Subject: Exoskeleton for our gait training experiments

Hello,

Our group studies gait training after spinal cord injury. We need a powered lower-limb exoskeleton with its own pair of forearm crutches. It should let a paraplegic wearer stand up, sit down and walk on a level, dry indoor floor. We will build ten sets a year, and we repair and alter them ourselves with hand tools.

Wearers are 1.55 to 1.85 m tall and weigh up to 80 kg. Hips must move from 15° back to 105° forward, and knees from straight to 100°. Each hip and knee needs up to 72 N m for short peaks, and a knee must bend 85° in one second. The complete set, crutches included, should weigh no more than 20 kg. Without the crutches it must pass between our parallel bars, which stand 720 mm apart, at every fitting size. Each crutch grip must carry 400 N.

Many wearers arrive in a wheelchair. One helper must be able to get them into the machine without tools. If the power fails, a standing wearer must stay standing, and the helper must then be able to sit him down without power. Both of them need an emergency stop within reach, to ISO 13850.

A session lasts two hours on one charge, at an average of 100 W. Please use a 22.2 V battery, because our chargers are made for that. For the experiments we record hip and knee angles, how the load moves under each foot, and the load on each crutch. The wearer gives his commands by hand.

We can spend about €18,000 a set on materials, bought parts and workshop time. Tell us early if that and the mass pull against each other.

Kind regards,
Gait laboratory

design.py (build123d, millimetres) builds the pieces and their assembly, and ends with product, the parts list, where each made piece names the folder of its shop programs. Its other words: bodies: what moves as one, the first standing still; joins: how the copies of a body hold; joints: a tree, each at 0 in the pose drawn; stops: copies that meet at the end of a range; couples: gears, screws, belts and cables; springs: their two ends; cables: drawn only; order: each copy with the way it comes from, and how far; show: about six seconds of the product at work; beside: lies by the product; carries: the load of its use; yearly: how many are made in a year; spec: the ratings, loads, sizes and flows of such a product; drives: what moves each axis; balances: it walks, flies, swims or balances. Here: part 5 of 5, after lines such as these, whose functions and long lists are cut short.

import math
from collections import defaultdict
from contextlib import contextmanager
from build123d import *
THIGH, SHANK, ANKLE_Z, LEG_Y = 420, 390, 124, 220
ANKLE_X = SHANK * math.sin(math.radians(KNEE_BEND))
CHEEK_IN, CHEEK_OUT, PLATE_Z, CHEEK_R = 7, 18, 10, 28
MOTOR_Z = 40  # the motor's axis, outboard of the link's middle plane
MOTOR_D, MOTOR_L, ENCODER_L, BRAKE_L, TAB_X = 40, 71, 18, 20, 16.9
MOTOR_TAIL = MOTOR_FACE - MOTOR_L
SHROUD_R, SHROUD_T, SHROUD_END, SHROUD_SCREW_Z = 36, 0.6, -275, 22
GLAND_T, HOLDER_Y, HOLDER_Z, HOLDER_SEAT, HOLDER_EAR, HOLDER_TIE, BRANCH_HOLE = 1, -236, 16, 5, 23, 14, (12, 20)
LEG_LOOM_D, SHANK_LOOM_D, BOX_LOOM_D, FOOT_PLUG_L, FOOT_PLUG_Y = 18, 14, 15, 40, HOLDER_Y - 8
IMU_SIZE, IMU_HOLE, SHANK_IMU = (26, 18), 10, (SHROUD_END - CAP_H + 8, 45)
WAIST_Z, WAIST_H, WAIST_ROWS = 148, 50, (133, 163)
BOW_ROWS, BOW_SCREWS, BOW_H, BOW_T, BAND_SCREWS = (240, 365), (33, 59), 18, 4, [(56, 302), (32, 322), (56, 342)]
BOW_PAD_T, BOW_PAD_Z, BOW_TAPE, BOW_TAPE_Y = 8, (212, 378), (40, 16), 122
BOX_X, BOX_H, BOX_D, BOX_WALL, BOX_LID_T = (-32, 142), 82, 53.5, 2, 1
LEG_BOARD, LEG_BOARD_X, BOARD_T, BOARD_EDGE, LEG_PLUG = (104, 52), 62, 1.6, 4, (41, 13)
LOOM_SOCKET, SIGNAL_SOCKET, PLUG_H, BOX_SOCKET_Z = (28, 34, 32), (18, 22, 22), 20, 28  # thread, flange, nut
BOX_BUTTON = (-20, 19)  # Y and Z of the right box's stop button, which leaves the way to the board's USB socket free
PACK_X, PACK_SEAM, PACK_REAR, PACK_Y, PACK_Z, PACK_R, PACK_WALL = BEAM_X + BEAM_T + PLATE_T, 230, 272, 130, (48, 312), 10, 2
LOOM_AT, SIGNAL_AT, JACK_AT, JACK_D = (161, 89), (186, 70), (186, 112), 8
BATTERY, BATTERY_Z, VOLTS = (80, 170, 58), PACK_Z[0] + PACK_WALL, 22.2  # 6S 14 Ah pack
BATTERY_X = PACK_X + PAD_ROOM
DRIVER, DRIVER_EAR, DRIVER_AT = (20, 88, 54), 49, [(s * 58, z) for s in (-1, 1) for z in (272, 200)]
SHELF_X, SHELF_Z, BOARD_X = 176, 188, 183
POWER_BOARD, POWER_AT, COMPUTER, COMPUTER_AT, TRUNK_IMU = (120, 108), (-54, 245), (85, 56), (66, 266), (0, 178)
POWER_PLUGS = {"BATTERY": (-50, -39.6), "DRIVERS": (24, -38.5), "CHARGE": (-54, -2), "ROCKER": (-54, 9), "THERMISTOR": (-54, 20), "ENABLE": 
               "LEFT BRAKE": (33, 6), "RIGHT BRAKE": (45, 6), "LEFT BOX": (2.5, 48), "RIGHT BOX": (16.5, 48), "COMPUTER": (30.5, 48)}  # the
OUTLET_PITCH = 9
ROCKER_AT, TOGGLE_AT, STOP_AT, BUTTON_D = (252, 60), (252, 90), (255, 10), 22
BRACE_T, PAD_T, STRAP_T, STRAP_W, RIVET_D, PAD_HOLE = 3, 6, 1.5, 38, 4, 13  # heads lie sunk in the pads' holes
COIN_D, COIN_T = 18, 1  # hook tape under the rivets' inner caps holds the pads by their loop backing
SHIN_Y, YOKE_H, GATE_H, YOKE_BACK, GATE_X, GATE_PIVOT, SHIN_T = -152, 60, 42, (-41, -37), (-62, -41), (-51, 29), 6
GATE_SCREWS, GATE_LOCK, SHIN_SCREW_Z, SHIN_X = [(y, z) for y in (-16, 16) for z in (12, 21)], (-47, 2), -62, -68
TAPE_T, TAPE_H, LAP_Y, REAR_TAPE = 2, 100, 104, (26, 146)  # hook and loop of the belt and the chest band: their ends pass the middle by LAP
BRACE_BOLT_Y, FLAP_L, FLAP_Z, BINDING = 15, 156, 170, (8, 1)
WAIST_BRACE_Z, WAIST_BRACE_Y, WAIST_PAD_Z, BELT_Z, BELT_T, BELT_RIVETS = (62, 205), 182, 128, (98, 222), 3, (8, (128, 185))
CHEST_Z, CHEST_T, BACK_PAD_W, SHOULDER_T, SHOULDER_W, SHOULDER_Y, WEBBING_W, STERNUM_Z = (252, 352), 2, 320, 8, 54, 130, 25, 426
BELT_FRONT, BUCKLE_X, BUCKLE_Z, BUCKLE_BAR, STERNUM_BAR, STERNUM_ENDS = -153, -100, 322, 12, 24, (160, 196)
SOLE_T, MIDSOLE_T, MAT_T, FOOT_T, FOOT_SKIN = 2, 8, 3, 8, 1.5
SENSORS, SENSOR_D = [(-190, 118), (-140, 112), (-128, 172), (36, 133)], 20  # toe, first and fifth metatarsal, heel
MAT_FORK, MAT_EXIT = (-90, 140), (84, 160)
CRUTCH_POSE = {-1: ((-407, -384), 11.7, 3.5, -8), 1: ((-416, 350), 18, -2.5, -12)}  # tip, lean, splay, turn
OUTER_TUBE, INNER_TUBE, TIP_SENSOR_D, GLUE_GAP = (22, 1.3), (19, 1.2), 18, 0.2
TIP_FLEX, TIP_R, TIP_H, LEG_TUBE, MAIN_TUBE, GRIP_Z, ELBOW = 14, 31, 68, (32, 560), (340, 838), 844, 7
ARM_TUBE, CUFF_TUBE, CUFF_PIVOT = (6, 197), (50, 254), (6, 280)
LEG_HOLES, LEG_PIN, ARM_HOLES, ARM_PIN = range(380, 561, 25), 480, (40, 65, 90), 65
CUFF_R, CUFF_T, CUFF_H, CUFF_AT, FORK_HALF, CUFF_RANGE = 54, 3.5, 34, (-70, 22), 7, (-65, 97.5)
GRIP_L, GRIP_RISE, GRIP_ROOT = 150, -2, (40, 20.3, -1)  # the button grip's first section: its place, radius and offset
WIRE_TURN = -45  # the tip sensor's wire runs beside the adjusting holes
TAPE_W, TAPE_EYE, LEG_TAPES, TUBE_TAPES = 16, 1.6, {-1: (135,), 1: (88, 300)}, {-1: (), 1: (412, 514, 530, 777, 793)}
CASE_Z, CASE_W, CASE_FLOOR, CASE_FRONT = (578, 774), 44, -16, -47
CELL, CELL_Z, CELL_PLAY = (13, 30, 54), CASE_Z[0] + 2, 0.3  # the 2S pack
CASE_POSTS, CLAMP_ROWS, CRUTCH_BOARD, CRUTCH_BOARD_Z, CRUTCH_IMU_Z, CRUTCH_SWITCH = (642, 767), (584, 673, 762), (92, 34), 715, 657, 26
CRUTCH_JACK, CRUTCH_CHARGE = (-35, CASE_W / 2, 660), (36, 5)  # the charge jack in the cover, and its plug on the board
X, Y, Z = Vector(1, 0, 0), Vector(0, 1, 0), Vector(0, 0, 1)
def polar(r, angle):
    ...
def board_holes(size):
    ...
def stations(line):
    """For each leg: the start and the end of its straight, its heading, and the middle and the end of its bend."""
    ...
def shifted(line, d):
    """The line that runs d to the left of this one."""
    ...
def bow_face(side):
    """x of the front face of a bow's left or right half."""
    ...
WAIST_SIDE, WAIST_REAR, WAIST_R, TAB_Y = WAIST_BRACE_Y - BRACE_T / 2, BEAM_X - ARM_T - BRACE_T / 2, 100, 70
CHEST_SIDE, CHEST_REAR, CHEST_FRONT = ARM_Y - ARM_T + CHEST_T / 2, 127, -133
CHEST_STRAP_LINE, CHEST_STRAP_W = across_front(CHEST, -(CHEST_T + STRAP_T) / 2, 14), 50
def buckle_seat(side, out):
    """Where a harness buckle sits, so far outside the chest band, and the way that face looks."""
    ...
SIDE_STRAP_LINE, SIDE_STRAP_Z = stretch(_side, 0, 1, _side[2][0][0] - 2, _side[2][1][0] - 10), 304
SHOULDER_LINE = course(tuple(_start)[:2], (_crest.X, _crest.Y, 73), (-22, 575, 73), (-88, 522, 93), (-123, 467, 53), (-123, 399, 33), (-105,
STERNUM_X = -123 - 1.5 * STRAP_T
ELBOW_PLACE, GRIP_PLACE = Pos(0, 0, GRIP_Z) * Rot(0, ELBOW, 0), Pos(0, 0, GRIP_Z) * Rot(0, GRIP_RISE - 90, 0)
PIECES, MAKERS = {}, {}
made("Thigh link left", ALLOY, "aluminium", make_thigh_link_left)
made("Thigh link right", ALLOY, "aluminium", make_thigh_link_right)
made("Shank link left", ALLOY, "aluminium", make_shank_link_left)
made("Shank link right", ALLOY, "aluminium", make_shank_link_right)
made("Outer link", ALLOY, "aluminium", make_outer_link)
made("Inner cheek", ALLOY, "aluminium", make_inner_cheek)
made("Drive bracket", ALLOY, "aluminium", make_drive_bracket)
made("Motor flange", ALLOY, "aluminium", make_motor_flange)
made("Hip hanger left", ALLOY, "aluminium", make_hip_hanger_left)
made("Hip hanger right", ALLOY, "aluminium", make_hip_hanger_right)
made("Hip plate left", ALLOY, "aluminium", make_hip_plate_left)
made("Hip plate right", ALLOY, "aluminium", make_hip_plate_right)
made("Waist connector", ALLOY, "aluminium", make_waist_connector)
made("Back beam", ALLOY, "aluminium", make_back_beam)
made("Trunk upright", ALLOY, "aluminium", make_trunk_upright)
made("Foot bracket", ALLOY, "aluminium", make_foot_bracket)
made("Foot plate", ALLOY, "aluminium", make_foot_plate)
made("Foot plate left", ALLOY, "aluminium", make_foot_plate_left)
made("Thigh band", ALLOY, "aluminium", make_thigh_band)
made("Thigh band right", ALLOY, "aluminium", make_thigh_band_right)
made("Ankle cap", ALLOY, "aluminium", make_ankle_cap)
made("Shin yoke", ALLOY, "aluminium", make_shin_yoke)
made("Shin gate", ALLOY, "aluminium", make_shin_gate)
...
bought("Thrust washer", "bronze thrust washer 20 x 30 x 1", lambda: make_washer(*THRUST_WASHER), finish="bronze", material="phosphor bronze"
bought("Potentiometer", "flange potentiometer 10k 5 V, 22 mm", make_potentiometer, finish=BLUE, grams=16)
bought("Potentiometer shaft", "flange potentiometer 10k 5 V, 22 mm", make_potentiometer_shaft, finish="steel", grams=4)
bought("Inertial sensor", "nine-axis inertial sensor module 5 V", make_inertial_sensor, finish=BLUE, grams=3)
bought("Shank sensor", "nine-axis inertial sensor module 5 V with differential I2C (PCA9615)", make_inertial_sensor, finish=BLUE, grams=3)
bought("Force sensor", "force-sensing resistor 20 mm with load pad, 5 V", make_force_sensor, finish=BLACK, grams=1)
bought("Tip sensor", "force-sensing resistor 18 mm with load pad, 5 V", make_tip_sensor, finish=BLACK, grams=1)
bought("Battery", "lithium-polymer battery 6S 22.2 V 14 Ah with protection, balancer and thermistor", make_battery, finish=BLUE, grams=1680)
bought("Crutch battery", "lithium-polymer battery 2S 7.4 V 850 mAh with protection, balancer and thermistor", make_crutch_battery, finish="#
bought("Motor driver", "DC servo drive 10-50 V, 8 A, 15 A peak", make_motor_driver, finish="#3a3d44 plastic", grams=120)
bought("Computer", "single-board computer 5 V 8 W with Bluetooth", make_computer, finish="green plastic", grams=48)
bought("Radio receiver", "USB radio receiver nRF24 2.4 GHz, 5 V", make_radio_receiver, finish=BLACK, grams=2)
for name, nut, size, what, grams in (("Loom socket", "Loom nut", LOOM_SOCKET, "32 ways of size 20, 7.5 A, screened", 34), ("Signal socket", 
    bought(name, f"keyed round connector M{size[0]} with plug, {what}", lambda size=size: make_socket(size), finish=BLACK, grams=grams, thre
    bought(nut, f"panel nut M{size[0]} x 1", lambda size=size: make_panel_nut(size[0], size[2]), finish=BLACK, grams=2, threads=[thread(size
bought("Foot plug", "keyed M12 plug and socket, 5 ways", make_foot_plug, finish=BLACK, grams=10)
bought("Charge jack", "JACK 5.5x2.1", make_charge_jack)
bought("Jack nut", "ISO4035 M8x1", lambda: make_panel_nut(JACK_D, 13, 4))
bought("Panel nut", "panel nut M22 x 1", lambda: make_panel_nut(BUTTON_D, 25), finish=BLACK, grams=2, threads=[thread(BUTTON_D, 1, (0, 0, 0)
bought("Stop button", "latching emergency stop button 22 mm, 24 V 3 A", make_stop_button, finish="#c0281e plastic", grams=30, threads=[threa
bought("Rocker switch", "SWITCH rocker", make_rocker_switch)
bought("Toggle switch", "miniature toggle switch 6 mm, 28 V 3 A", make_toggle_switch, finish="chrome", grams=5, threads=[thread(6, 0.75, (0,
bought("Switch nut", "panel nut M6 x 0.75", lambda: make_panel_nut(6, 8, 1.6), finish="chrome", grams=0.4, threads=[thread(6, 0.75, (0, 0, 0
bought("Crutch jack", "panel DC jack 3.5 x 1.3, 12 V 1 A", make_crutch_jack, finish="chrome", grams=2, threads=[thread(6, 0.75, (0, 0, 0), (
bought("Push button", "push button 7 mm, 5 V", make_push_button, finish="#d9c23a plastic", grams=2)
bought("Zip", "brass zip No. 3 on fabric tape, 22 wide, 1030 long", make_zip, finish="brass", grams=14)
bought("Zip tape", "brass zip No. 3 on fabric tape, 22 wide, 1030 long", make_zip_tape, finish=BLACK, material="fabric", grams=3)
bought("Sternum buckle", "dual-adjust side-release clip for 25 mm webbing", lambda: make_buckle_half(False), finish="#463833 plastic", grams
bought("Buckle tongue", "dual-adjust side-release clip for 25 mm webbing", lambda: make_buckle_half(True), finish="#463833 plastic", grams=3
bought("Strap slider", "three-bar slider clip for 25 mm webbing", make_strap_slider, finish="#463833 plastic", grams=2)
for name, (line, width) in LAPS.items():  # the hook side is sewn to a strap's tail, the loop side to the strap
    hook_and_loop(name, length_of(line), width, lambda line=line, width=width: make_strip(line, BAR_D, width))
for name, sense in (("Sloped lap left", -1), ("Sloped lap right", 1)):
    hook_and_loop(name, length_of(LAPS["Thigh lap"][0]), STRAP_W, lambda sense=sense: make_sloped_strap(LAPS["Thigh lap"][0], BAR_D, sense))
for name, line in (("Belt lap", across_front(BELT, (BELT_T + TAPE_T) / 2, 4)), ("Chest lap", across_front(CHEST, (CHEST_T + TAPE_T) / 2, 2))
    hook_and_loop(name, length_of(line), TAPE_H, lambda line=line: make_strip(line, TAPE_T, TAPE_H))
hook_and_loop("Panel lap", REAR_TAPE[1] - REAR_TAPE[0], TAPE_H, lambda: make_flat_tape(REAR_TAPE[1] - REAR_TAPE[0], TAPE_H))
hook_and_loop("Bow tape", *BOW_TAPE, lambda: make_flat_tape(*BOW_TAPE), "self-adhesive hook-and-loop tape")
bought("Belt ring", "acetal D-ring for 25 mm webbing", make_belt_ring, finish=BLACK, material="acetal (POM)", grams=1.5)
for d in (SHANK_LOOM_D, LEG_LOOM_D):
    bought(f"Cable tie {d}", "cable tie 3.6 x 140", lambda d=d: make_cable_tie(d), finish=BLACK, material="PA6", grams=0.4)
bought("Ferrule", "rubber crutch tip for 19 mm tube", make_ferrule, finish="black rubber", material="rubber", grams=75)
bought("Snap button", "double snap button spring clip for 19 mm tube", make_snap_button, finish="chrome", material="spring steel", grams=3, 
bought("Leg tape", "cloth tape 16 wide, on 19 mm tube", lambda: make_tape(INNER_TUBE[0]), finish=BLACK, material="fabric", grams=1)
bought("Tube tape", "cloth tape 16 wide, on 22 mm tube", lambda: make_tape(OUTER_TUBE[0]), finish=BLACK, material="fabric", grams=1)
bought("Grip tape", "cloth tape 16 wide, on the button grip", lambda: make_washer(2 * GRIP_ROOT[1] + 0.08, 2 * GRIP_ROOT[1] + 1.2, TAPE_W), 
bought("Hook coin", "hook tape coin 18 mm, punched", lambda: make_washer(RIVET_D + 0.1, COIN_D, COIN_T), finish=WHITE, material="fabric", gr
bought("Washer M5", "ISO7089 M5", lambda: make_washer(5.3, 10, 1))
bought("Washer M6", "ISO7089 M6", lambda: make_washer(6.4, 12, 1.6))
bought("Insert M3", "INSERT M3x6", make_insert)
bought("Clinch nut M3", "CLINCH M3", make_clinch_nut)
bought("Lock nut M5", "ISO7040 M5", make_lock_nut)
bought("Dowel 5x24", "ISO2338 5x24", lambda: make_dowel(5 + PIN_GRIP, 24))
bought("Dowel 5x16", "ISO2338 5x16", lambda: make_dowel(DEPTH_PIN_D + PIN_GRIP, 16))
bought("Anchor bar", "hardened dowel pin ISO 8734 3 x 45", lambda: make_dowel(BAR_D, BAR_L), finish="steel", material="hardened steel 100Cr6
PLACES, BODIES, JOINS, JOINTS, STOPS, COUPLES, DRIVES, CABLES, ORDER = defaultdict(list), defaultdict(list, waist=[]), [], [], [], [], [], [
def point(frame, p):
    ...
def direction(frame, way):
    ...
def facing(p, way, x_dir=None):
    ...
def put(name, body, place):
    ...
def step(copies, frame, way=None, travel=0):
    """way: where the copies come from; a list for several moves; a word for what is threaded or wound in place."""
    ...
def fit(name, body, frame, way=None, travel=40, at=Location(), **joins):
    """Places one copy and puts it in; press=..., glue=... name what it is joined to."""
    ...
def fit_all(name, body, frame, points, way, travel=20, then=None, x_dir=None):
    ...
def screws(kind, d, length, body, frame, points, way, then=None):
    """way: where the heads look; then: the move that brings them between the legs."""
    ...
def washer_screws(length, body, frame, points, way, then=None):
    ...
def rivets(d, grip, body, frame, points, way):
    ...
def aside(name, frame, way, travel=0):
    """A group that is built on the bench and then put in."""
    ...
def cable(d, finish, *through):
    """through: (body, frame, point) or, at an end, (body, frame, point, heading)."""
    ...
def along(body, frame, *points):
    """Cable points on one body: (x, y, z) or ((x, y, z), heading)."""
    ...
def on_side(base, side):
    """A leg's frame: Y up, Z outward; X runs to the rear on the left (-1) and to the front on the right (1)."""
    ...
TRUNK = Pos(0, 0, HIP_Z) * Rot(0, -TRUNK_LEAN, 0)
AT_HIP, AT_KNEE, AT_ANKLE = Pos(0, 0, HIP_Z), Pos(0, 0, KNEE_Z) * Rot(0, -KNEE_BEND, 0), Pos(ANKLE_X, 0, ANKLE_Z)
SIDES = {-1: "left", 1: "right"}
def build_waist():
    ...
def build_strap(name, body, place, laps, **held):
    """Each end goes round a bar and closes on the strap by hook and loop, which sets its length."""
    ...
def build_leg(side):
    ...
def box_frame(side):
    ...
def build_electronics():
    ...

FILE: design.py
def build_harness():
    for name in ("Waist brace", "Waist brace left"):
        fit(name, "waist", TRUNK, -X, 180)
    spots = [Vector(WAIST_REAR - 1.5 * BRACE_T, s * BRACE_BOLT_Y, z) for s in (-1, 1) for z in WAIST_ROWS]
    fit_all("Washer M5", "waist", TRUNK, spots, -X, 5)
    screws("Button screw", 5, 16, "waist", TRUNK, [p - X for p in spots], -X)
    coins = [coin for side in SIDES for coin in fit_all("Hook coin", "waist", TRUNK, [(BELT_RIVETS[0], side * (WAIST_BRACE_Y - BRACE_T), z) for z in BELT_RIVETS[1]], -side * Y, 3)]
    belts, middle = {}, Pos(0, 0, sum(BELT_Z) / 2)
    for side in (1, -1):
        belts[side] = fit(f"Waist belt {SIDES[side]}", "waist", TRUNK, -X, 80, middle)
        pins = rivets(RIVET_D, BELT_T + BRACE_T + COIN_T, "waist", TRUNK, [(BELT_RIVETS[0], side * (WAIST_BRACE_Y + BELT_T), z) for z in BELT_RIVETS[1]], side * Y)
        JOINS.extend([pin, belts[side], "stake"] for pin in pins)
        for z in (BELT_Z[0] + BINDING[0] / 2, BELT_Z[1] - BINDING[0] / 2):
            fit(f"Belt binding {SIDES[side]}", "waist", TRUNK, side * Y - X, 20, Pos(0, 0, z), sew=belts[side])
    fit("Belt lap", "waist", TRUNK, Z, 120, Pos(0, 0, FLAP_Z), sew=list(belts.values()))
    fit("Waist pad", "waist", TRUNK, Z, 170, Pos(0, 0, WAIST_PAD_Z), glue=coins)  # hook and loop
    flap = fit("Belt flap", "waist", TRUNK, -X, 20, Pos(0, 0, FLAP_Z), sew=belts[-1])
    fit("Flap tab", "waist", TRUNK, -X, 20, Pos(0, 0, BELT_Z[1] - 88), sew=flap)
    fit("Belt ring", "waist", TRUNK, -X, 20, facing((BELT_FRONT - 1.5 * BELT_T, 8, BELT_Z[1] - 10), -X, -Y), sew=flap)
    tapes = [fit("Bow tape", "waist", TRUNK, -X, 20, facing((bow_face(side), side * BOW_TAPE_Y, z), -X, Y), glue=f"{name}-{k}")
             for side, name in ((-1, "Back bow"), (1, "Bow tongue")) for k, z in enumerate(BOW_ROWS, 1)]
    fit("Bow pad", "waist", TRUNK, -X, 100, Pos(0, 0, sum(BOW_PAD_Z) / 2), glue=tapes)
    bands, middle, tapes = {}, sum(CHEST_Z) / 2, []
    for side, name in ((1, "Chest band right"), (-1, "Chest band")):
        bands[side] = fit(name, "waist", TRUNK, Z, 140)
        washer_screws(8, "waist", TRUNK, [(x, side * (CHEST_SIDE + CHEST_T / 2), z) for x, z in BAND_SCREWS], side * Y)
        fit("Side strap", "waist", TRUNK, Z, 100, Pos(0, 0, SIDE_STRAP_Z) * Rot(90 + 90 * side, 0, 0), sew=bands[side])
        tapes.append(fit("Panel lap", "waist", TRUNK, Z, 140, facing((CHEST_REAR + CHEST_T / 2, side * sum(REAR_TAPE) / 2, middle), X, Y), sew=bands[side]))
    fit("Chest lap", "waist", TRUNK, Z, 110, Pos(0, 0, middle), sew=list(bands.values()))
    fit("Chest strap", "waist", TRUNK, -X, 20, Pos(0, 0, CHEST_Z[1] - CHEST_STRAP_W / 2), sew=bands[-1])
    panel = fit("Back panel", "waist", TRUNK, Z, 140, Plane.XZ.location, sew=tapes)
    fit("Back pad", "waist", TRUNK, -X, 60, Plane.XZ.location, glue=panel)
    webbings = []
    for side, word in SIDES.items():
        at = Plane.XZ.offset(-side * SHOULDER_Y).location
        strap = fit("Shoulder strap", "waist", TRUNK, side * Y, 80, at, sew=panel)
        fit("Shoulder pad", "waist", TRUNK, side * Y, 80, at, glue=strap)
        seat, out = buckle_seat(side, 0)
        doubler = fit("Band patch", "waist", TRUNK, out, 10, facing(seat, out, Z), sew=bands[side])
        fit(f"Harness buckle {word}", "waist", TRUNK, -X, 30, Pos(0, 0, BUCKLE_Z), sew=doubler)
        _, end, heading, _, _ = stations(shifted(SHOULDER_LINE, -STRAP_T / 2))[0]
        behind = TRUNK * at * facing(end - Vector(*polar(15, heading)), Vector(*polar(1, heading - 90)), Vector(*polar(1, heading)))
        slider = fit("Strap slider", "waist", behind, Z, 20)
        webbings.append(build_strap("Shoulder webbing", "waist", TRUNK * at, [("Webbing lap", Location())], sew=strap, clamp=slider))
    chest = TRUNK * facing((STERNUM_X, 0, STERNUM_Z), -X, -Y)
    with aside("sternum strap", chest, Z, 20):
        halves = [put("Sternum buckle", "waist", chest), put("Buckle tongue", "waist", chest * Rot(0, 0, 180))]
        step(halves, chest)
        for name, turn, half, webbing in zip(("Sternum strap", "Sternum tail"), (0, 180), halves, webbings):
            place = chest * Rot(0, 0, turn)
            strap = fit(name, "waist", place, "threaded", at=Rot(90, 0, 0), clamp=half, sew=webbing)
            fit("Strap slider", "waist", place, X, 90, Pos(SHOULDER_Y, 0, 0), clamp=strap)


def crutch_frame(side):
    (x, y), lean, splay, turn = CRUTCH_POSE[side]
    stance = Rot(side * splay, lean, turn)
    level = direction(stance * Rot(0, -TIP_FLEX, 0), Z)[2]  # the tip stands on its rim
    return Pos(x, y, TIP_R * math.sqrt(1 - level ** 2)) * stance


def build_crutch(side):
    body, frame, first = "waist", crutch_frame(side), len(BODIES["waist"])
    arm, r = frame * ELBOW_PLACE, OUTER_TUBE[0] / 2
    with aside(f"{SIDES[side]} crutch", frame, side * Y, 100):
        tube = fit("Crutch tube", body, frame)
        base = fit("Case base", body, frame, Z, 280, clamp=tube)
        screws("Tapping screw", 2.9, 16, body, frame, [(r + 5.5, -7, z) for z in CLAMP_ROWS], -Y)
        deck = frame * facing((CASE_FLOOR - 4, 0, 0), -X, Z)
        cased = [fit("Crutch board", body, deck, Z, 30, Pos(CRUTCH_BOARD_Z, 0, 0))]
        screws("Tapping screw", 2.9, 9.5, body, deck, [(CRUTCH_BOARD_Z + z, y, BOARD_T) for z, y in board_holes(CRUTCH_BOARD)[::3]], Z)
        cased.append(fit("Inertial sensor", body, deck, Z, 30, Pos(CRUTCH_IMU_Z, 0, 0) * Rot(0, 0, -90)))
        screws("Tapping screw", 2.2, 6.5, body, deck, [(CRUTCH_IMU_Z, s * IMU_HOLE, BOARD_T) for s in (-1, 1)], Z)
        cased.append(fit("Crutch battery", body, frame, -X, 30, Pos(CASE_FLOOR, 0, CELL_Z)))
        with aside(f"{SIDES[side]} case cover", frame, -X, 35):
            cased += [fit("Case cover", body, frame), fit("Crutch jack", body, frame, Y, 15, facing(CRUTCH_JACK, Y))]
            cased.append(fit("Switch nut", body, frame, [-Y * 11, X * 30], at=facing(Vector(*CRUTCH_JACK) - Y * 2, -Y, Z)))
        screws("Tapping screw", 2.9, 9.5, body, frame, [(CASE_FRONT, 0, z) for z in CASE_POSTS], -X)
        handle = fit("Crutch handle", body, frame, Z, 35, glue=tube)
        upper = fit("Forearm tube", body, arm, Z, 35, glue=handle)
        fit("Tube collar", body, arm, Z, 20, Pos(0, 0, ARM_TUBE[1]) * Rot(180, 0, 0), glue=upper)
        with aside(f"{SIDES[side]} cuff tube", arm, Z, 165):
            inner = fit("Cuff tube", body, arm)
            button = fit("Snap button", body, arm, -Z, 60, facing((0, 0, ARM_PIN), -Y, X), snap=inner)
        JOINS.append([button, upper, "snap"])
        socket = fit("Cuff socket", body, arm, Z, 30, glue=inner)
        pivot = arm * Pos(CUFF_PIVOT[0], 0, CUFF_PIVOT[1])
        cuff = fit("Crutch cuff", tilting := f"{SIDES[side]} cuff", pivot, Z, 30)
        rivet, = rivets(5, 22, tilting, pivot, [(0, -11, 0)], -Y)
        JOINS.append([rivet, cuff, "stake"])
        JOINTS.append(dict(name=tilting, type="hinge", on=body, moves=tilting, at=point(pivot, (0, 0, 0)), axis=direction(pivot, Y), range=list(CUFF_RANGE), holds_by="posed"))  # the forearm holds it up; let go, it falls to its stop
        STOPS.extend(dict(joint=tilting, at=at, between=[cuff, socket]) for at in CUFF_RANGE)
        fit("Tube collar", body, frame, -Z, 20, Pos(0, 0, MAIN_TUBE[0]), glue=tube)
        with aside(f"{SIDES[side]} crutch leg", frame, -Z, 275):
            leg = fit("Crutch leg", body, frame)
            button = fit("Snap button", body, frame, Z, 165, facing((0, 0, LEG_PIN), Y, X), snap=leg)
        JOINS.append([button, tube, "snap"])
        plug = fit("Tip plug", body, frame, -Z, 15, Pos(0, 0, LEG_TUBE[0]), glue=leg)
        fit("Tip sensor", body, frame, -Z, 10, Pos(0, 0, LEG_TUBE[0] - 2 - MAT_T), glue=plug)
        for z in LEG_TAPES[side]:
            fit("Leg tape", body, frame, "wound", at=Pos(0, 0, z) * Rot(0, 0, WIRE_TURN), glue=leg)
        fit("Ferrule", body, frame, -Z, 50, Rot(0, -TIP_FLEX, 0), press=leg)
        if side > 0:
            for z in TUBE_TAPES[side]:
                fit("Tube tape", body, frame, "wound", at=Pos(0, 0, z) * Rot(0, 0, WIRE_TURN * (z < CASE_Z[0])), glue=tube)
            fit("Cuff strap", tilting, pivot, -Y, 40, Pos(0, 0, CUFF_AT[1]), sew=cuff)  # held by hook and loop
            grip = fit("Button grip", body, frame * GRIP_PLACE, Z, 120, glue=handle)
            fit("Grip tape", body, frame * GRIP_PLACE, "wound", at=Pos(GRIP_ROOT[2], 0, GRIP_ROOT[0]), glue=grip)
            for s in (-1, 1):
                fit("Push button", body, frame * GRIP_PLACE, s * Y, 20, facing((0, s * 23, GRIP_L + 13), s * Y), glue=grip)
    CRUTCHES.extend(copy for copy in BODIES[body][first:] + BODIES[tilting] if copy not in cased)


SPRINGS, FEET, CRUTCHES = [], [], []
build_waist()
for side in SIDES:
    build_leg(side)
build_electronics()
build_harness()
for side in SIDES:
    build_crutch(side)


# ================================================================ Cables
LOOM, WIRE, RED = "#1f1d1d rubber", "black rubber", "#b3261e rubber"


def wire_drive(body, here, rear, knee):
    """The branches of the loom: into the shroud through its holder, and round the fork to the potentiometer."""
    lead = lambda d, finish, *points: cable(d, finish, *along(body, here, *points))
    inlet = lambda dy, dz: [((rear * (SHROUD_R + 12), HOLDER_Y + dy, HOLDER_Z + dz), -rear * X), ((rear * (SHROUD_R - 1), HOLDER_Y + dy, HOLDER_Z + dz), -rear * X)]
    brush, encoder, plug = lambda s: ((s * TAB_X, MOTOR_TAIL - 12, MOTOR_Z), Y), MOTOR_TAIL - ENCODER_L - 4 - BRAKE_L, -CHEEK_OUT - 6
    lead(2.4, RED, *inlet(1.5, 2.5), (rear * 28, -238, 27), (rear * 21, -240, 37), brush(rear))
    lead(2.4, WIRE, *inlet(0, -2.5), (rear * 29, -238, 19), (rear * 22, -240, 20.5), (0, -242, 16), (-rear * 18, -244, 29), brush(-rear))
    lead(3, WIRE, *inlet(-3, 2.5), (rear * 28, -244, 32), (rear * 22, encoder - 5, 52), (rear * 9, encoder - 9, 60), ((0, encoder, MOTOR_Z + 21.5), Y))
    lead(2.4, RED, *inlet(6, 1), (rear * 29, -230, 31), (rear * 22, -230, 51), ((rear * 4, MOTOR_TAIL - BRAKE_L + 8, MOTOR_Z + 16.5), -rear * X))
    if knee:
        lead(2.6, WIRE, *inlet(-6, -0.5), (rear * 28, -249, 22), (rear * 12, -261, 28), ((0, SHANK_IMU[0] + BOARD_T + 5, SHANK_IMU[1] - 6.5), -Y))
    lead(2.6, WIRE, ((0, -14, plug), -Y), (rear * 9, -23, plug), (rear * 24, -28, plug + 1), (rear * 33, -50, -15), (rear * 38, -86, 2), (rear * 38.5, -150, 8), (rear * 39, -190, 10),
         ((rear * 47, HOLDER_Y + HOLDER_TIE, HOLDER_Z), -Y), ((rear * 48, HOLDER_Y + 2, HOLDER_Z), -Y))


def wire_leg(side):
    word, rear = SIDES[side], -side
    thigh, shank, foot, hip, knee = f"{word} thigh", f"{word} shank", f"{word} foot", on_side(AT_HIP, side), on_side(AT_KNEE, side)
    floor, socket = Pos(ANKLE_X, 0, 0), side * (PACK_Y + PLUG_H)
    held = lambda d, y: ((rear * (SHROUD_R + GLAND_T + HOLDER_SEAT + d / 2), y, HOLDER_Z), -Y)
    behind = lambda *points: [(rear * x, y, z) for x, y, z in points]
    # The bow round the hip is the slack for full flexion, and stays outboard of the thigh cuff and off the seat; the bight behind the knee is for the longest thigh
    cable(LEG_LOOM_D, LOOM, *along("waist", TRUNK, ((LOOM_AT[0], socket, LOOM_AT[1]), side * Y), (141, side * 201, 89), (90, side * 241, 78), (72, side * 283, 30)),
          *along(thigh, hip, *behind((72, -11, 61), (62, -57, 19), (78, -101, -18), (78, -150, -18)),
                 held(LEG_LOOM_D, HOLDER_Y + HOLDER_TIE), held(LEG_LOOM_D, HOLDER_Y)))
    cable(SHANK_LOOM_D, LOOM, *along(thigh, hip, held(SHANK_LOOM_D, HOLDER_Y), held(SHANK_LOOM_D, HOLDER_Y - HOLDER_TIE), *behind((55, -297, HOLDER_Z), (63, -350, HOLDER_Z))),
          *along(shank, knee, *behind((67, 8, 14), (80, -40, -12), (102, -85, -48), (100, -135, -46), (72, -178, -8)), held(SHANK_LOOM_D, HOLDER_Y + HOLDER_TIE), held(SHANK_LOOM_D, HOLDER_Y)))
    cable(BOX_LOOM_D, LOOM, *along("waist", TRUNK, ((SIGNAL_AT[0], socket, SIGNAL_AT[1]), side * Y), (203, side * 194, 76), (203, side * 232, 112),
                                   ((BOX_X[1] + PLUG_H, side * (LEG_Y + BOX_SOCKET_Z), WAIST_Z), -X)))
    wire_drive(thigh, hip, rear, False)
    wire_drive(shank, knee, rear, True)
    mat = lambda x, y: (x, side * y, SOLE_T + MIDSOLE_T + MAT_T / 2)
    cable(2.8, WIRE, *along(shank, knee, held(SHANK_LOOM_D, FOOT_PLUG_Y - FOOT_PLUG_L), *behind((45, -312, 3), (38, -338, -13))),
          *along(foot, floor, *[(x, side * y, z) for x, y, z in ((60, 197, 114), (86, 184, 96), (106, 166, 70), (114, 158, 36), (102, 162, 14))], mat(*MAT_EXIT), mat(62, 148)))
    toe, inner, outer, heel = SENSORS
    for way in ([heel], [heel, MAT_FORK, outer], [heel, MAT_FORK, inner], [heel, MAT_FORK, inner, toe]):
        cable(1.2, RED, *along(foot, floor, mat(62, 148), *[mat(*p) for p in way]))
    box, inside = box_frame(side), BOX_X[1] - 10
    cable(6, WIRE, *along("waist", box, ((inside, 0, BOX_SOCKET_Z), -X), (inside - 20, 0, 36), ((LEG_BOARD_X + LEG_PLUG[0] - 1, 0, BOX_WALL + 8 + BOARD_T + 6), -Z)))
    for s in (-1, 1) if side > 0 else ():
        cable(1.6, RED, *along("waist", box, ((inside, s * 5, BOX_SOCKET_Z), -X), (100, s * 12, 38), (30, s * 6 - 12, 36), ((BOX_X[0] + 28, BOX_BUTTON[0] + s * 4, BOX_BUTTON[1]), -X)))


def wire_backpack():
    lead = lambda d, finish, *points: cable(d, finish, *along("waist", TRUNK, *points))
    header = lambda y: ((BOARD_X + 10, COMPUTER_AT[0] + y, COMPUTER_AT[1] - 24.5), -X)  # on the computer
    socket = lambda at, side, dx=0, dz=0, way=-1: ((at[0] + dx, side * (PACK_Y - 10), at[1] + dz), way * side * Y)

    def plug(name, dy=0, dz=0, high=7, way=-1):
        """On the power board."""
        return (BOARD_X + BOARD_T + high, POWER_AT[0] + POWER_PLUGS[name][0] + dy, POWER_AT[1] + POWER_PLUGS[name][1] + dz), way * X

    outlet = BATTERY_Z + BATTERY[2] - 4.5  # above the cover
    for finish, pole in ((RED, 3.6), (WIRE, -3.6)):
        lead(4, finish, ((BATTERY_X + BATTERY[0], -66 + pole, outlet), X), (248 - pole, -74, 124), (240 - pole, -96, 185), plug("BATTERY", 0, 3.6 + pole, 16))
        lead(1.6, finish, ((JACK_AT[0] + pole / 2, PACK_Y - 13, JACK_AT[1]), -Y), (200, 92, 124 + pole / 2), (218, -20, 170 + pole / 2), (220, -92, 236 + pole / 2), plug("CHARGE", 0, 2 - math.copysign(2, pole), 11))
    lead(2, WIRE, ((BATTERY_X + BATTERY[0], -54, outlet), X), (242, -60, 128), (232, -88, 225), plug("THERMISTOR", 0, 1))
    for k, (y, z) in enumerate(sorted(DRIVER_AT, key=lambda p: (p[0], -p[1]))):
        side, upper = (1 if y > 0 else -1), z == DRIVER_AT[0][1]
        port = lambda dy: ((PACK_X + 14, y + dy, z - DRIVER[2] / 2 + 5), -X + Z if upper else -X)
        down = lambda dy: [(169, y + dy, z - 44), (170, y + dy, 186)] if upper else [(170, y + dy, 166)]
        for finish, pole in ((RED, 1.3), (WIRE, -1.3)):
            supply, motor = -30 * side + pole, 30 * side + pole
            lead(2.4, finish, plug("DRIVERS", OUTLET_PITCH * k, 2.5 + 2 * pole, 13, 1), (209, (y / 2 + supply) / 2, 192), (186, y + supply, 178 - 8 * (not upper)), *down(supply)[::-1][:2 * upper], port(supply))
            lead(2.4, finish, socket(LOOM_AT, side, 3 * pole, 4 - 8 * upper), (166 + pole, side * (99 + 3 * upper), 116), *down(motor)[::-1], port(motor))
        lead(3, WIRE, socket(SIGNAL_AT, side, 0, 4 - 8 * upper), (182, side * (96 + 4 * upper), 104), (176, side * 84, 132), *down(0)[::-1], port(0))
    for side, word in SIDES.items():
        lead(4, WIRE, socket(LOOM_AT, side, 4, -8), (174, side * 100, 76), socket(SIGNAL_AT, side, -3, way=1))
        lead(2.6, RED, socket(LOOM_AT, side, 8, 6), (190, side * 99, 122), (210, side * 40, 185), (216, side * 8 - 14, 232), plug(f"{word.upper()} BRAKE", 1.2))
        lead(2.6, RED, socket(SIGNAL_AT, side, 5), (208, side * 100, 104), (218, side * 50 - 30, 255), plug(f"{word.upper()} BOX", 3.8))
        lead(2.6, WIRE, socket(SIGNAL_AT, side, 5, 5), (203, side * 102, 112), (212, side * 40 + 50, 200), header(6 + 4 * side))
    lead(4, RED, plug("COMPUTER", 9, way=1), (212, 8, 268), header(-28))
    lead(2.6, WIRE, ((BOARD_X + BOARD_T + 5, TRUNK_IMU[0], TRUNK_IMU[1] + 6.5), X), (208, 26, 212), header(-18))
    for s in (-1, 1):  # those to the lid are long enough to lay it aside
        pin = 1.2 + 1.2 * s
        lead(1.6, RED, ((ROCKER_AT[0], ROCKER_AT[1] + 3.5 * s, PACK_Z[1] - 17), -Z), (238, 44, 225 + s), (236, -60, 222 + s), plug("ROCKER", 0, pin))
        lead(1.6, RED, ((TOGGLE_AT[0], TOGGLE_AT[1] + 4 * s, PACK_Z[1] - 17), -Z), (234, 78, 228 + s), (224, 30, 236 + s), plug("ENABLE", 0, -pin))
        lead(1.6, RED, ((STOP_AT[0], STOP_AT[1] + 4 * s, PACK_Z[1] - 28), -Z), (240, 20 + 2 * s, 208), (224, 8 + 2 * s, 212), plug("STOP", 0, -pin))
        lead(1.6, RED, socket(SIGNAL_AT, 1, 2 * s, -5), (212, 96 + s, 112), (214, 30 + s, 222), plug("SECOND STOP", 0, -pin))


def wire_crutch(side):
    frame = crutch_frame(side)
    lead = lambda d, finish, *points: cable(d, finish, *along("waist", frame, *points))
    plug = lambda x: ((CASE_FLOOR - 4 - BOARD_T - 6, -12.5, CRUTCH_BOARD_Z + x), -X)
    tube, leg, lane = -OUTER_TUBE[0] / 2 - TAPE_EYE, -INNER_TUBE[0] / 2 - TAPE_EYE, (CASE_FLOOR - 2.5, -17.5)
    beside = lambda x, z: (*polar(x, WIRE_TURN), z)
    taped = lambda x, z: [(beside(x, z + TAPE_W), -Z), (beside(x, z), -Z)]
    tapes = sum((taped(tube, z) for z in TUBE_TAPES[side][::-1] if z < CASE_Z[0]), []) or [(beside(tube, z), -Z) for z in (540, 400)]
    spare = [(-40, -14, 712), (-42, -10, 742), (-42, 10, 742), (-40, 15, 700)]  # a loop in the case; it slides out under the tapes as the crutch is set longer
    lead(2.2, WIRE, plug(-23), *spare, (lane[0], -lane[1], 640), ((lane[0], -lane[1], CASE_Z[0]), -Z), *tapes, beside(tube - 2.4, MAIN_TUBE[0] + 4),
         *sum((taped(leg, z) for z in LEG_TAPES[side][::-1]), []), *[beside(leg - 8, 98)] * (side < 0), *taped(leg, TIP_H - TAPE_W),
         (beside(leg + 2.1, LEG_TUBE[0] - 3.5), Vector(*beside(1, -1))))
    for finish, pole in ((RED, -1), (WIRE, 1)):
        lead(1.4, finish, ((CASE_FLOOR - 7, -9 + pole, CELL_Z + CELL[2]), Z), (-31, -10 + pole, 660), plug(-33 + pole)[:1] + (X,))
        lead(1.2, finish, ((CRUTCH_JACK[0], CRUTCH_JACK[1] - 11, CRUTCH_JACK[2] + pole), -Y), (-38, 3 + pole, 672), (-41, 2 + pole, 700), (-38, 4 + pole, 738),
             ((CASE_FLOOR - 4 - BOARD_T - 6, CRUTCH_CHARGE[1], CRUTCH_BOARD_Z + CRUTCH_CHARGE[0] + 1 + pole), X))
    lead(2.2, WIRE, ((CASE_FLOOR - 4 - BOARD_T - 5, 0, CRUTCH_IMU_Z + 6.5), -X), (-39, -6, 684), plug(-11)[:1] + (X,))
    if side > 0:
        grip = frame * GRIP_PLACE
        for s in (-1, 1):
            cable(1.2, WIRE, *along("waist", frame, plug(3), (-33, -15, 736), ((lane[0], lane[1] + s, CASE_Z[1]), Z), *[((tube, 0.7 * s, z), Z) for z in (TUBE_TAPES[1][-1] - 3, TUBE_TAPES[1][-1] + TAPE_W)]),
                  *along("waist", grip, ((-19, 0.7 * s, 38), Z), ((-19, 0.7 * s, GRIP_L - 6), Z), (-10, 0.7 * s, GRIP_L + 2.5), ((0, s * 11, GRIP_L + 13), s * Y)))
        hank = [(x, y - 3.2 * k, z) for k in range(3) for x, y, z in ((14, -8, 528), (24 + 2 * k, -6, 490), (14, -9, 418 - 6 * k), (-3, -14, 455))]  # spare length, hung on the tube
        knot = [(x, y - 3.2 * k, z) for k in range(2) for x, y, z in ((-8, -18, 440), (-21 - 3 * k, -12, 415), (-12, -13, 378 + 5 * k), (2, -18, 405))]
        lead(3, WIRE, ((6, -12, TUBE_TAPES[1][-1]), -Z), (10, -16, 768), (13, -16, 720), (15, -13, 610), *hank, *knot, ((4, -13, 520), Z))


for side in SIDES:
    wire_leg(side)
    wire_crutch(side)
wire_backpack()

def copies(name):
    shape = MAKERS[name]()
    return [place * shape for place in PLACES[name]]


if __name__ == "__main__":
    assembly = Compound(children=[
        *copies("Back beam"),  # Back beam
        *copies("Waist connector"),  # Waist connector
        *copies("Dowel 5x16"),  # Dowel 5x16
        *copies("Countersunk screw M5x14"),  # Countersunk screw M5x14
        *copies("Trunk upright"),  # Trunk upright
        *copies("Button screw M5x12"),  # Button screw M5x12
        *copies("Hip plate left"),  # Hip plate left
        *copies("Washer M5"),  # Washer M5
        *copies("Button screw M5x14"),  # Button screw M5x14
        *copies("Hip hanger left"),  # Hip hanger left
        *copies("Swivel bush"),  # Swivel bush
        *copies("Swivel pin"),  # Swivel pin
        *copies("Washer M6"),  # Washer M6
        *copies("Cap screw M6x12"),  # Cap screw M6x12
        *copies("Lock spring"),  # Lock spring
        *copies("Lock pin"),  # Lock pin
        *copies("Cap screw M4x16"),  # Cap screw M4x16
        *copies("Hip plate right"),  # Hip plate right
        *copies("Hip hanger right"),  # Hip hanger right
        *copies("Cap screw M5x16"),  # Cap screw M5x16
        *copies("Back bow"),  # Back bow
        *copies("Bow tongue"),  # Bow tongue
        *copies("Button screw M4x8"),  # Button screw M4x8
        *copies("Button screw M3x8"),  # Button screw M3x8
        *copies("Joint shaft"),  # Joint shaft
        *copies("Countersunk screw M5x12"),  # Countersunk screw M5x12
        *copies("Wheel bearing outer"),  # Wheel bearing outer
        *copies("Wheel bearing inner"),  # Wheel bearing inner
        *copies("Joint bearing outer"),  # Joint bearing outer
        *copies("Joint bearing inner"),  # Joint bearing inner
        *copies("Outer link"),  # Outer link
        *copies("Dowel 5x24"),  # Dowel 5x24
        *copies("Inner cheek"),  # Inner cheek
        *copies("Cap screw M5x30"),  # Cap screw M5x30
        *copies("Bevel wheel"),  # Bevel wheel
        *copies("End washer"),  # End washer
        *copies("Countersunk screw M6x14"),  # Countersunk screw M6x14
        *copies("Gearhead"),  # Gearhead
        *copies("Gearhead shaft"),  # Gearhead shaft
        *copies("Motor stator"),  # Motor stator
        *copies("Motor rotor"),  # Motor rotor
        *copies("Encoder"),  # Encoder
        *copies("Tab receptacle"),  # Tab receptacle
        *copies("Motor flange"),  # Motor flange
        *copies("Countersunk screw M4x12"),  # Countersunk screw M4x12
        *copies("Drive bracket"),  # Drive bracket
        *copies("Cap screw M5x12"),  # Cap screw M5x12
        *copies("Pinion bearing"),  # Pinion bearing
        *copies("Pinion head bearing"),  # Pinion head bearing
        *copies("Thrust washer"),  # Thrust washer
        *copies("Bevel pinion"),  # Bevel pinion
        *copies("Button screw M4x30"),  # Button screw M4x30
        *copies("Cap screw M5x40"),  # Cap screw M5x40
        *copies("Pot coupling"),  # Pot coupling
        *copies("Potentiometer"),  # Potentiometer
        *copies("Potentiometer shaft"),  # Potentiometer shaft
        *copies("Pot cap"),  # Pot cap
        *copies("Cap screw M3x16"),  # Cap screw M3x16
        *copies("Thigh link left"),  # Thigh link left
        *copies("Button screw M5x16"),  # Button screw M5x16
        *copies("Brake release"),  # Brake release
        *copies("Brake"),  # Brake
        *copies("Brake disc"),  # Brake disc
        *copies("Shank link left"),  # Shank link left
        *copies("End cap"),  # End cap
        *copies("Button screw M3x12"),  # Button screw M3x12
        *copies("Shroud"),  # Shroud
        *copies("Gland plate"),  # Gland plate
        *copies("Loom holder"),  # Loom holder
        *copies("Rivet 3x3"),  # Rivet 3x3
        *copies("Tapping screw 2.9x9.5"),  # Tapping screw 2.9x9.5
        *copies("Cable tie 18"),  # Cable tie 18
        *copies("Cable tie 14"),  # Cable tie 14
        *copies("Dome"),  # Dome
        *copies("Shank sensor"),  # Shank sensor
        *copies("Tapping screw 2.2x6.5"),  # Tapping screw 2.2x6.5
        *copies("Foot plug"),  # Foot plug
        *copies("Ankle pin"),  # Ankle pin
        *copies("Foot bracket"),  # Foot bracket
        *copies("Ankle bush"),  # Ankle bush
        *copies("Foot plate left"),  # Foot plate left
        *copies("Heel cup"),  # Heel cup
        *copies("Strap anchor"),  # Strap anchor
        *copies("Anchor bar"),  # Anchor bar
        *copies("Rivet 4x8"),  # Rivet 4x8
        *copies("Button screw M4x10"),  # Button screw M4x10
        *copies("Ankle strap"),  # Ankle strap
        *copies("Ankle lap"),  # Ankle lap
        *copies("Toe strap left"),  # Toe strap left
        *copies("Toe lap inner"),  # Toe lap inner
        *copies("Toe lap outer"),  # Toe lap outer
        *copies("Sensor mat"),  # Sensor mat
        *copies("Force sensor"),  # Force sensor
        *copies("Midsole"),  # Midsole
        *copies("Sole"),  # Sole
        *copies("Countersunk screw M6x12"),  # Countersunk screw M6x12
        *copies("Ankle cap"),  # Ankle cap
        *copies("Cap screw M3x10"),  # Cap screw M3x10
        *copies("Thigh brace left"),  # Thigh brace left
        *copies("Thigh band"),  # Thigh band
        *copies("Rivet 4x9"),  # Rivet 4x9
        *copies("Hook coin"),  # Hook coin
        *copies("Thigh pad left"),  # Thigh pad left
        *copies("Washer screw M4x20"),  # Washer screw M4x20
        *copies("Upper thigh strap left"),  # Upper thigh strap left
        *copies("Sloped lap left"),  # Sloped lap left
        *copies("Thigh strap"),  # Thigh strap
        *copies("Thigh lap"),  # Thigh lap
        *copies("Brace spacer"),  # Brace spacer
        *copies("Shank brace left"),  # Shank brace left
        *copies("Shank pad left"),  # Shank pad left
        *copies("Shank strap"),  # Shank strap
        *copies("Shank lap inner"),  # Shank lap inner
        *copies("Shank lap outer"),  # Shank lap outer
        *copies("Shin yoke"),  # Shin yoke
        *copies("Cap screw M4x25"),  # Cap screw M4x25
        *copies("Shin gate"),  # Shin gate
        *copies("Cap screw M5x70"),  # Cap screw M5x70
        *copies("Lock nut M5"),  # Lock nut M5
        *copies("Shin bar"),  # Shin bar
        *copies("Shin guard"),  # Shin guard
        *copies("Rivet 4x10"),  # Rivet 4x10
        *copies("Rivet 4x4"),  # Rivet 4x4
        *copies("Shin pad"),  # Shin pad
        *copies("Button screw M4x12"),  # Button screw M4x12
        *copies("Thigh link right"),  # Thigh link right
        *copies("Shank link right"),  # Shank link right
        *copies("Foot plate"),  # Foot plate
        *copies("Toe strap right"),  # Toe strap right
        *copies("Thigh brace right"),  # Thigh brace right
        *copies("Thigh band right"),  # Thigh band right
        *copies("Thigh pad right"),  # Thigh pad right
        *copies("Upper thigh strap right"),  # Upper thigh strap right
        *copies("Sloped lap right"),  # Sloped lap right
        *copies("Shank brace right"),  # Shank brace right
        *copies("Shank pad right"),  # Shank pad right
        *copies("Back plate"),  # Back plate
        *copies("Clinch nut M3"),  # Clinch nut M3
        *copies("Motor driver"),  # Motor driver
        *copies("Backpack case"),  # Backpack case
        *copies("Insert M3"),  # Insert M3
        *copies("Loom socket"),  # Loom socket
        *copies("Loom nut"),  # Loom nut
        *copies("Signal socket"),  # Signal socket
        *copies("Signal nut"),  # Signal nut
        *copies("Charge jack"),  # Charge jack
        *copies("Jack nut"),  # Jack nut
        *copies("Battery pad"),  # Battery pad
        *copies("Battery"),  # Battery
        *copies("Battery cover"),  # Battery cover
        *copies("Button screw M3x6"),  # Button screw M3x6
        *copies("Power board"),  # Power board
        *copies("Computer"),  # Computer
        *copies("Inertial sensor"),  # Inertial sensor
        *copies("Radio receiver"),  # Radio receiver
        *copies("Backpack lid"),  # Backpack lid
        *copies("Rocker switch"),  # Rocker switch
        *copies("Toggle switch"),  # Toggle switch
        *copies("Switch nut"),  # Switch nut
        *copies("Stop button"),  # Stop button
        *copies("Panel nut"),  # Panel nut
        *copies("Zip tape"),  # Zip tape
        *copies("Zip"),  # Zip
        *copies("Side box"),  # Side box
        *copies("Leg board"),  # Leg board
        *copies("Box lid"),  # Box lid
        *copies("Stop box"),  # Stop box
        *copies("Waist brace"),  # Waist brace
        *copies("Waist brace left"),  # Waist brace left
        *copies("Waist belt right"),  # Waist belt right
        *copies("Rivet 4x7"),  # Rivet 4x7
        *copies("Belt binding right"),  # Belt binding right
        *copies("Waist belt left"),  # Waist belt left
        *copies("Belt binding left"),  # Belt binding left
        *copies("Belt lap"),  # Belt lap
        *copies("Waist pad"),  # Waist pad
        *copies("Belt flap"),  # Belt flap
        *copies("Flap tab"),  # Flap tab
        *copies("Belt ring"),  # Belt ring
        *copies("Bow tape"),  # Bow tape
        *copies("Bow pad"),  # Bow pad
        *copies("Chest band right"),  # Chest band right
        *copies("Washer screw M4x8"),  # Washer screw M4x8
        *copies("Side strap"),  # Side strap
        *copies("Panel lap"),  # Panel lap
        *copies("Chest band"),  # Chest band
        *copies("Chest lap"),  # Chest lap
        *copies("Chest strap"),  # Chest strap
        *copies("Back panel"),  # Back panel
        *copies("Back pad"),  # Back pad
        *copies("Shoulder strap"),  # Shoulder strap
        *copies("Shoulder pad"),  # Shoulder pad
        *copies("Band patch"),  # Band patch
        *copies("Harness buckle left"),  # Harness buckle left
        *copies("Strap slider"),  # Strap slider
        *copies("Shoulder webbing"),  # Shoulder webbing
        *copies("Webbing lap"),  # Webbing lap
        *copies("Harness buckle right"),  # Harness buckle right
        *copies("Sternum buckle"),  # Sternum buckle
        *copies("Buckle tongue"),  # Buckle tongue
        *copies("Sternum strap"),  # Sternum strap
        *copies("Sternum tail"),  # Sternum tail
        *copies("Crutch tube"),  # Crutch tube
        *copies("Case base"),  # Case base
        *copies("Tapping screw 2.9x16"),  # Tapping screw 2.9x16
        *copies("Crutch board"),  # Crutch board
        *copies("Crutch battery"),  # Crutch battery
        *copies("Case cover"),  # Case cover
        *copies("Crutch jack"),  # Crutch jack
        *copies("Crutch handle"),  # Crutch handle
        *copies("Forearm tube"),  # Forearm tube
        *copies("Tube collar"),  # Tube collar
        *copies("Cuff tube"),  # Cuff tube
        *copies("Snap button"),  # Snap button
        *copies("Cuff socket"),  # Cuff socket
        *copies("Crutch cuff"),  # Crutch cuff
        *copies("Rivet 5x22"),  # Rivet 5x22
        *copies("Crutch leg"),  # Crutch leg
        *copies("Tip plug"),  # Tip plug
        *copies("Tip sensor"),  # Tip sensor
        *copies("Leg tape"),  # Leg tape
        *copies("Ferrule"),  # Ferrule
        *copies("Tube tape"),  # Tube tape
        *copies("Cuff strap"),  # Cuff strap
        *copies("Button grip"),  # Button grip
        *copies("Grip tape"),  # Grip tape
        *copies("Push button"),  # Push button
    ])


def stride(swing, stand, hip, knee, back, seconds):
    """One stage of a step. The standing leg leans back by so many degrees, and its foot stays level."""
    return {"move": {f"{swing} hip": hip, f"{swing} knee": knee, f"{swing} ankle": 0, f"{stand} hip": -back, f"{stand} knee": 0, f"{stand} ankle": back}, "seconds": seconds}


product = {
    "name": "Lower-limb gait rehabilitation exoskeleton",
    "yearly": 10,
    "pieces": PIECES,
    "bodies": dict(BODIES),
    "joins": JOINS,
    "joints": JOINTS,
    "stops": STOPS,
    "couples": COUPLES,
    "springs": SPRINGS,
    "drives": DRIVES,
    # Drive rail: 6S battery, 22.2 V, 30 A fuse, two relays in series, four drivers (each 8 A, 15 A peak; a motor takes 5.8 A, 11.4 A at peak torque) on 1.5 mm2 pairs.
    # One relay closes once 15 ohm have charged the rail; the other, when it drops, shorts the rail through 1.5 ohm. The computer reads each one's output, and finds a welded contact.
    # Stop chain: rocker, toggle and both stop buttons (lid, right box) lie in series with both coils. A latch drops the relays too if the computer's heartbeat
    # fails for 50 ms, which it also does if a leg board falls silent. After any stop only switching the toggle off and on sets the latch again.
    # Brakes: 24 V, 0.25 A each, from the drive rail. The two of a leg share a 1 A fuse and a transistor on the power board, and one pair in the leg loom. Without power their springs shut them.
    # They slip at 74 N m at the joint, which is 21.5 N m at the gearhead, under its peak; a knob under each end cap frees them by hand. There are no fans.
    # The computer reads the battery's volts and thermistor; it sounds the buzzer at 21.6 V, and at 20.4 V ends the step and shuts the brakes. Charging: jack, 3 A fuse, 25.2 V, 2 A.
    # Logic rail: 2 A fuse, rocker, converter on the power board, 5 V, 3 A: computer and trunk inertial sensor, and by the box looms both leg boards.
    # The power board's small plugs are keyed by their job: switch contacts JST XH of 2 ways, brakes of 3, the boxes' 5 V of 4, computer of 8; charging VH, thermistor PH.
    # Leg loom, 32 ways: both motors on doubled ways (8) in screened pairs, brakes (2), and in a screened cable of twisted pairs the encoders' RS-422 lines (8), the inertial sensor's
    # differential I2C (4), potentiometers (2), foot (4) and the sensors' 5 V and ground (2); the two screens (2) are grounded at the backpack's end only.
    # The knee's part goes on in the shank loom; the foot has a plug of its own.
    # Box loom, 30 ways, screened by its shell: these 20 sensor ways, linked across from the loom socket, 5 V and ground (2), the computer's serial line (2), the drivers' PWM and enable (4), stop button (2).
    # Each crutch: 2S battery, 7.4 V, 0.2 A; tip sensor, inertial sensor and the right grip's buttons go to its board, which reports by radio
    # to the receiver on the computer. The pack has its own protection, and the board a 0.5 A resettable fuse. Charging: jack in the cover, 0.75 A resettable fuse, 8.4 V, 0.4 A.
    "cables": CABLES,
    "order": ORDER[0],
    "balances": True,  # it walks, but the wearer keeps the balance with the crutches
    "beside": CRUTCHES,
    "show": [stage for swing, stand in (("left", "right"), ("right", "left")) for stage in
             (stride(swing, stand, 39, 85, 0, 1.1), stride(swing, stand, 30, 15, 4, 0.9), stride(swing, stand, 18, 0, 9, 0.5), stride(swing, stand, 0, 0, 0, 0.6))],
    "carries": [{"on": FEET, "newtons": 785}],  # a wearer of 80 kg
    "spec": {"grams": 24300, "volts": VOLTS, "watts": 100, "run_hours": 2,  # the mass as built, which misses the brief's 20 kg
             "loads": [{"joint": drive["joint"], "newton_metres": drive["peak"]} for drive in DRIVES]
             + [{"on": "Shin bar-1", "newtons": round(DRIVES[1]["peak"] * 1000 / -SHIN_Y), "way": direction(AT_KNEE, -X), "at": point(AT_KNEE, (SHIN_X, -LEG_Y - SHIN_SCREW_Z, SHIN_Y))},  # the shin, at the knee's peak torque
                {"on": "Crutch handle-1", "newtons": 400, "way": direction(crutch_frame(-1), -Z), "at": point(crutch_frame(-1) * GRIP_PLACE, (15, 0, 80))}]},  # half the wearer
}
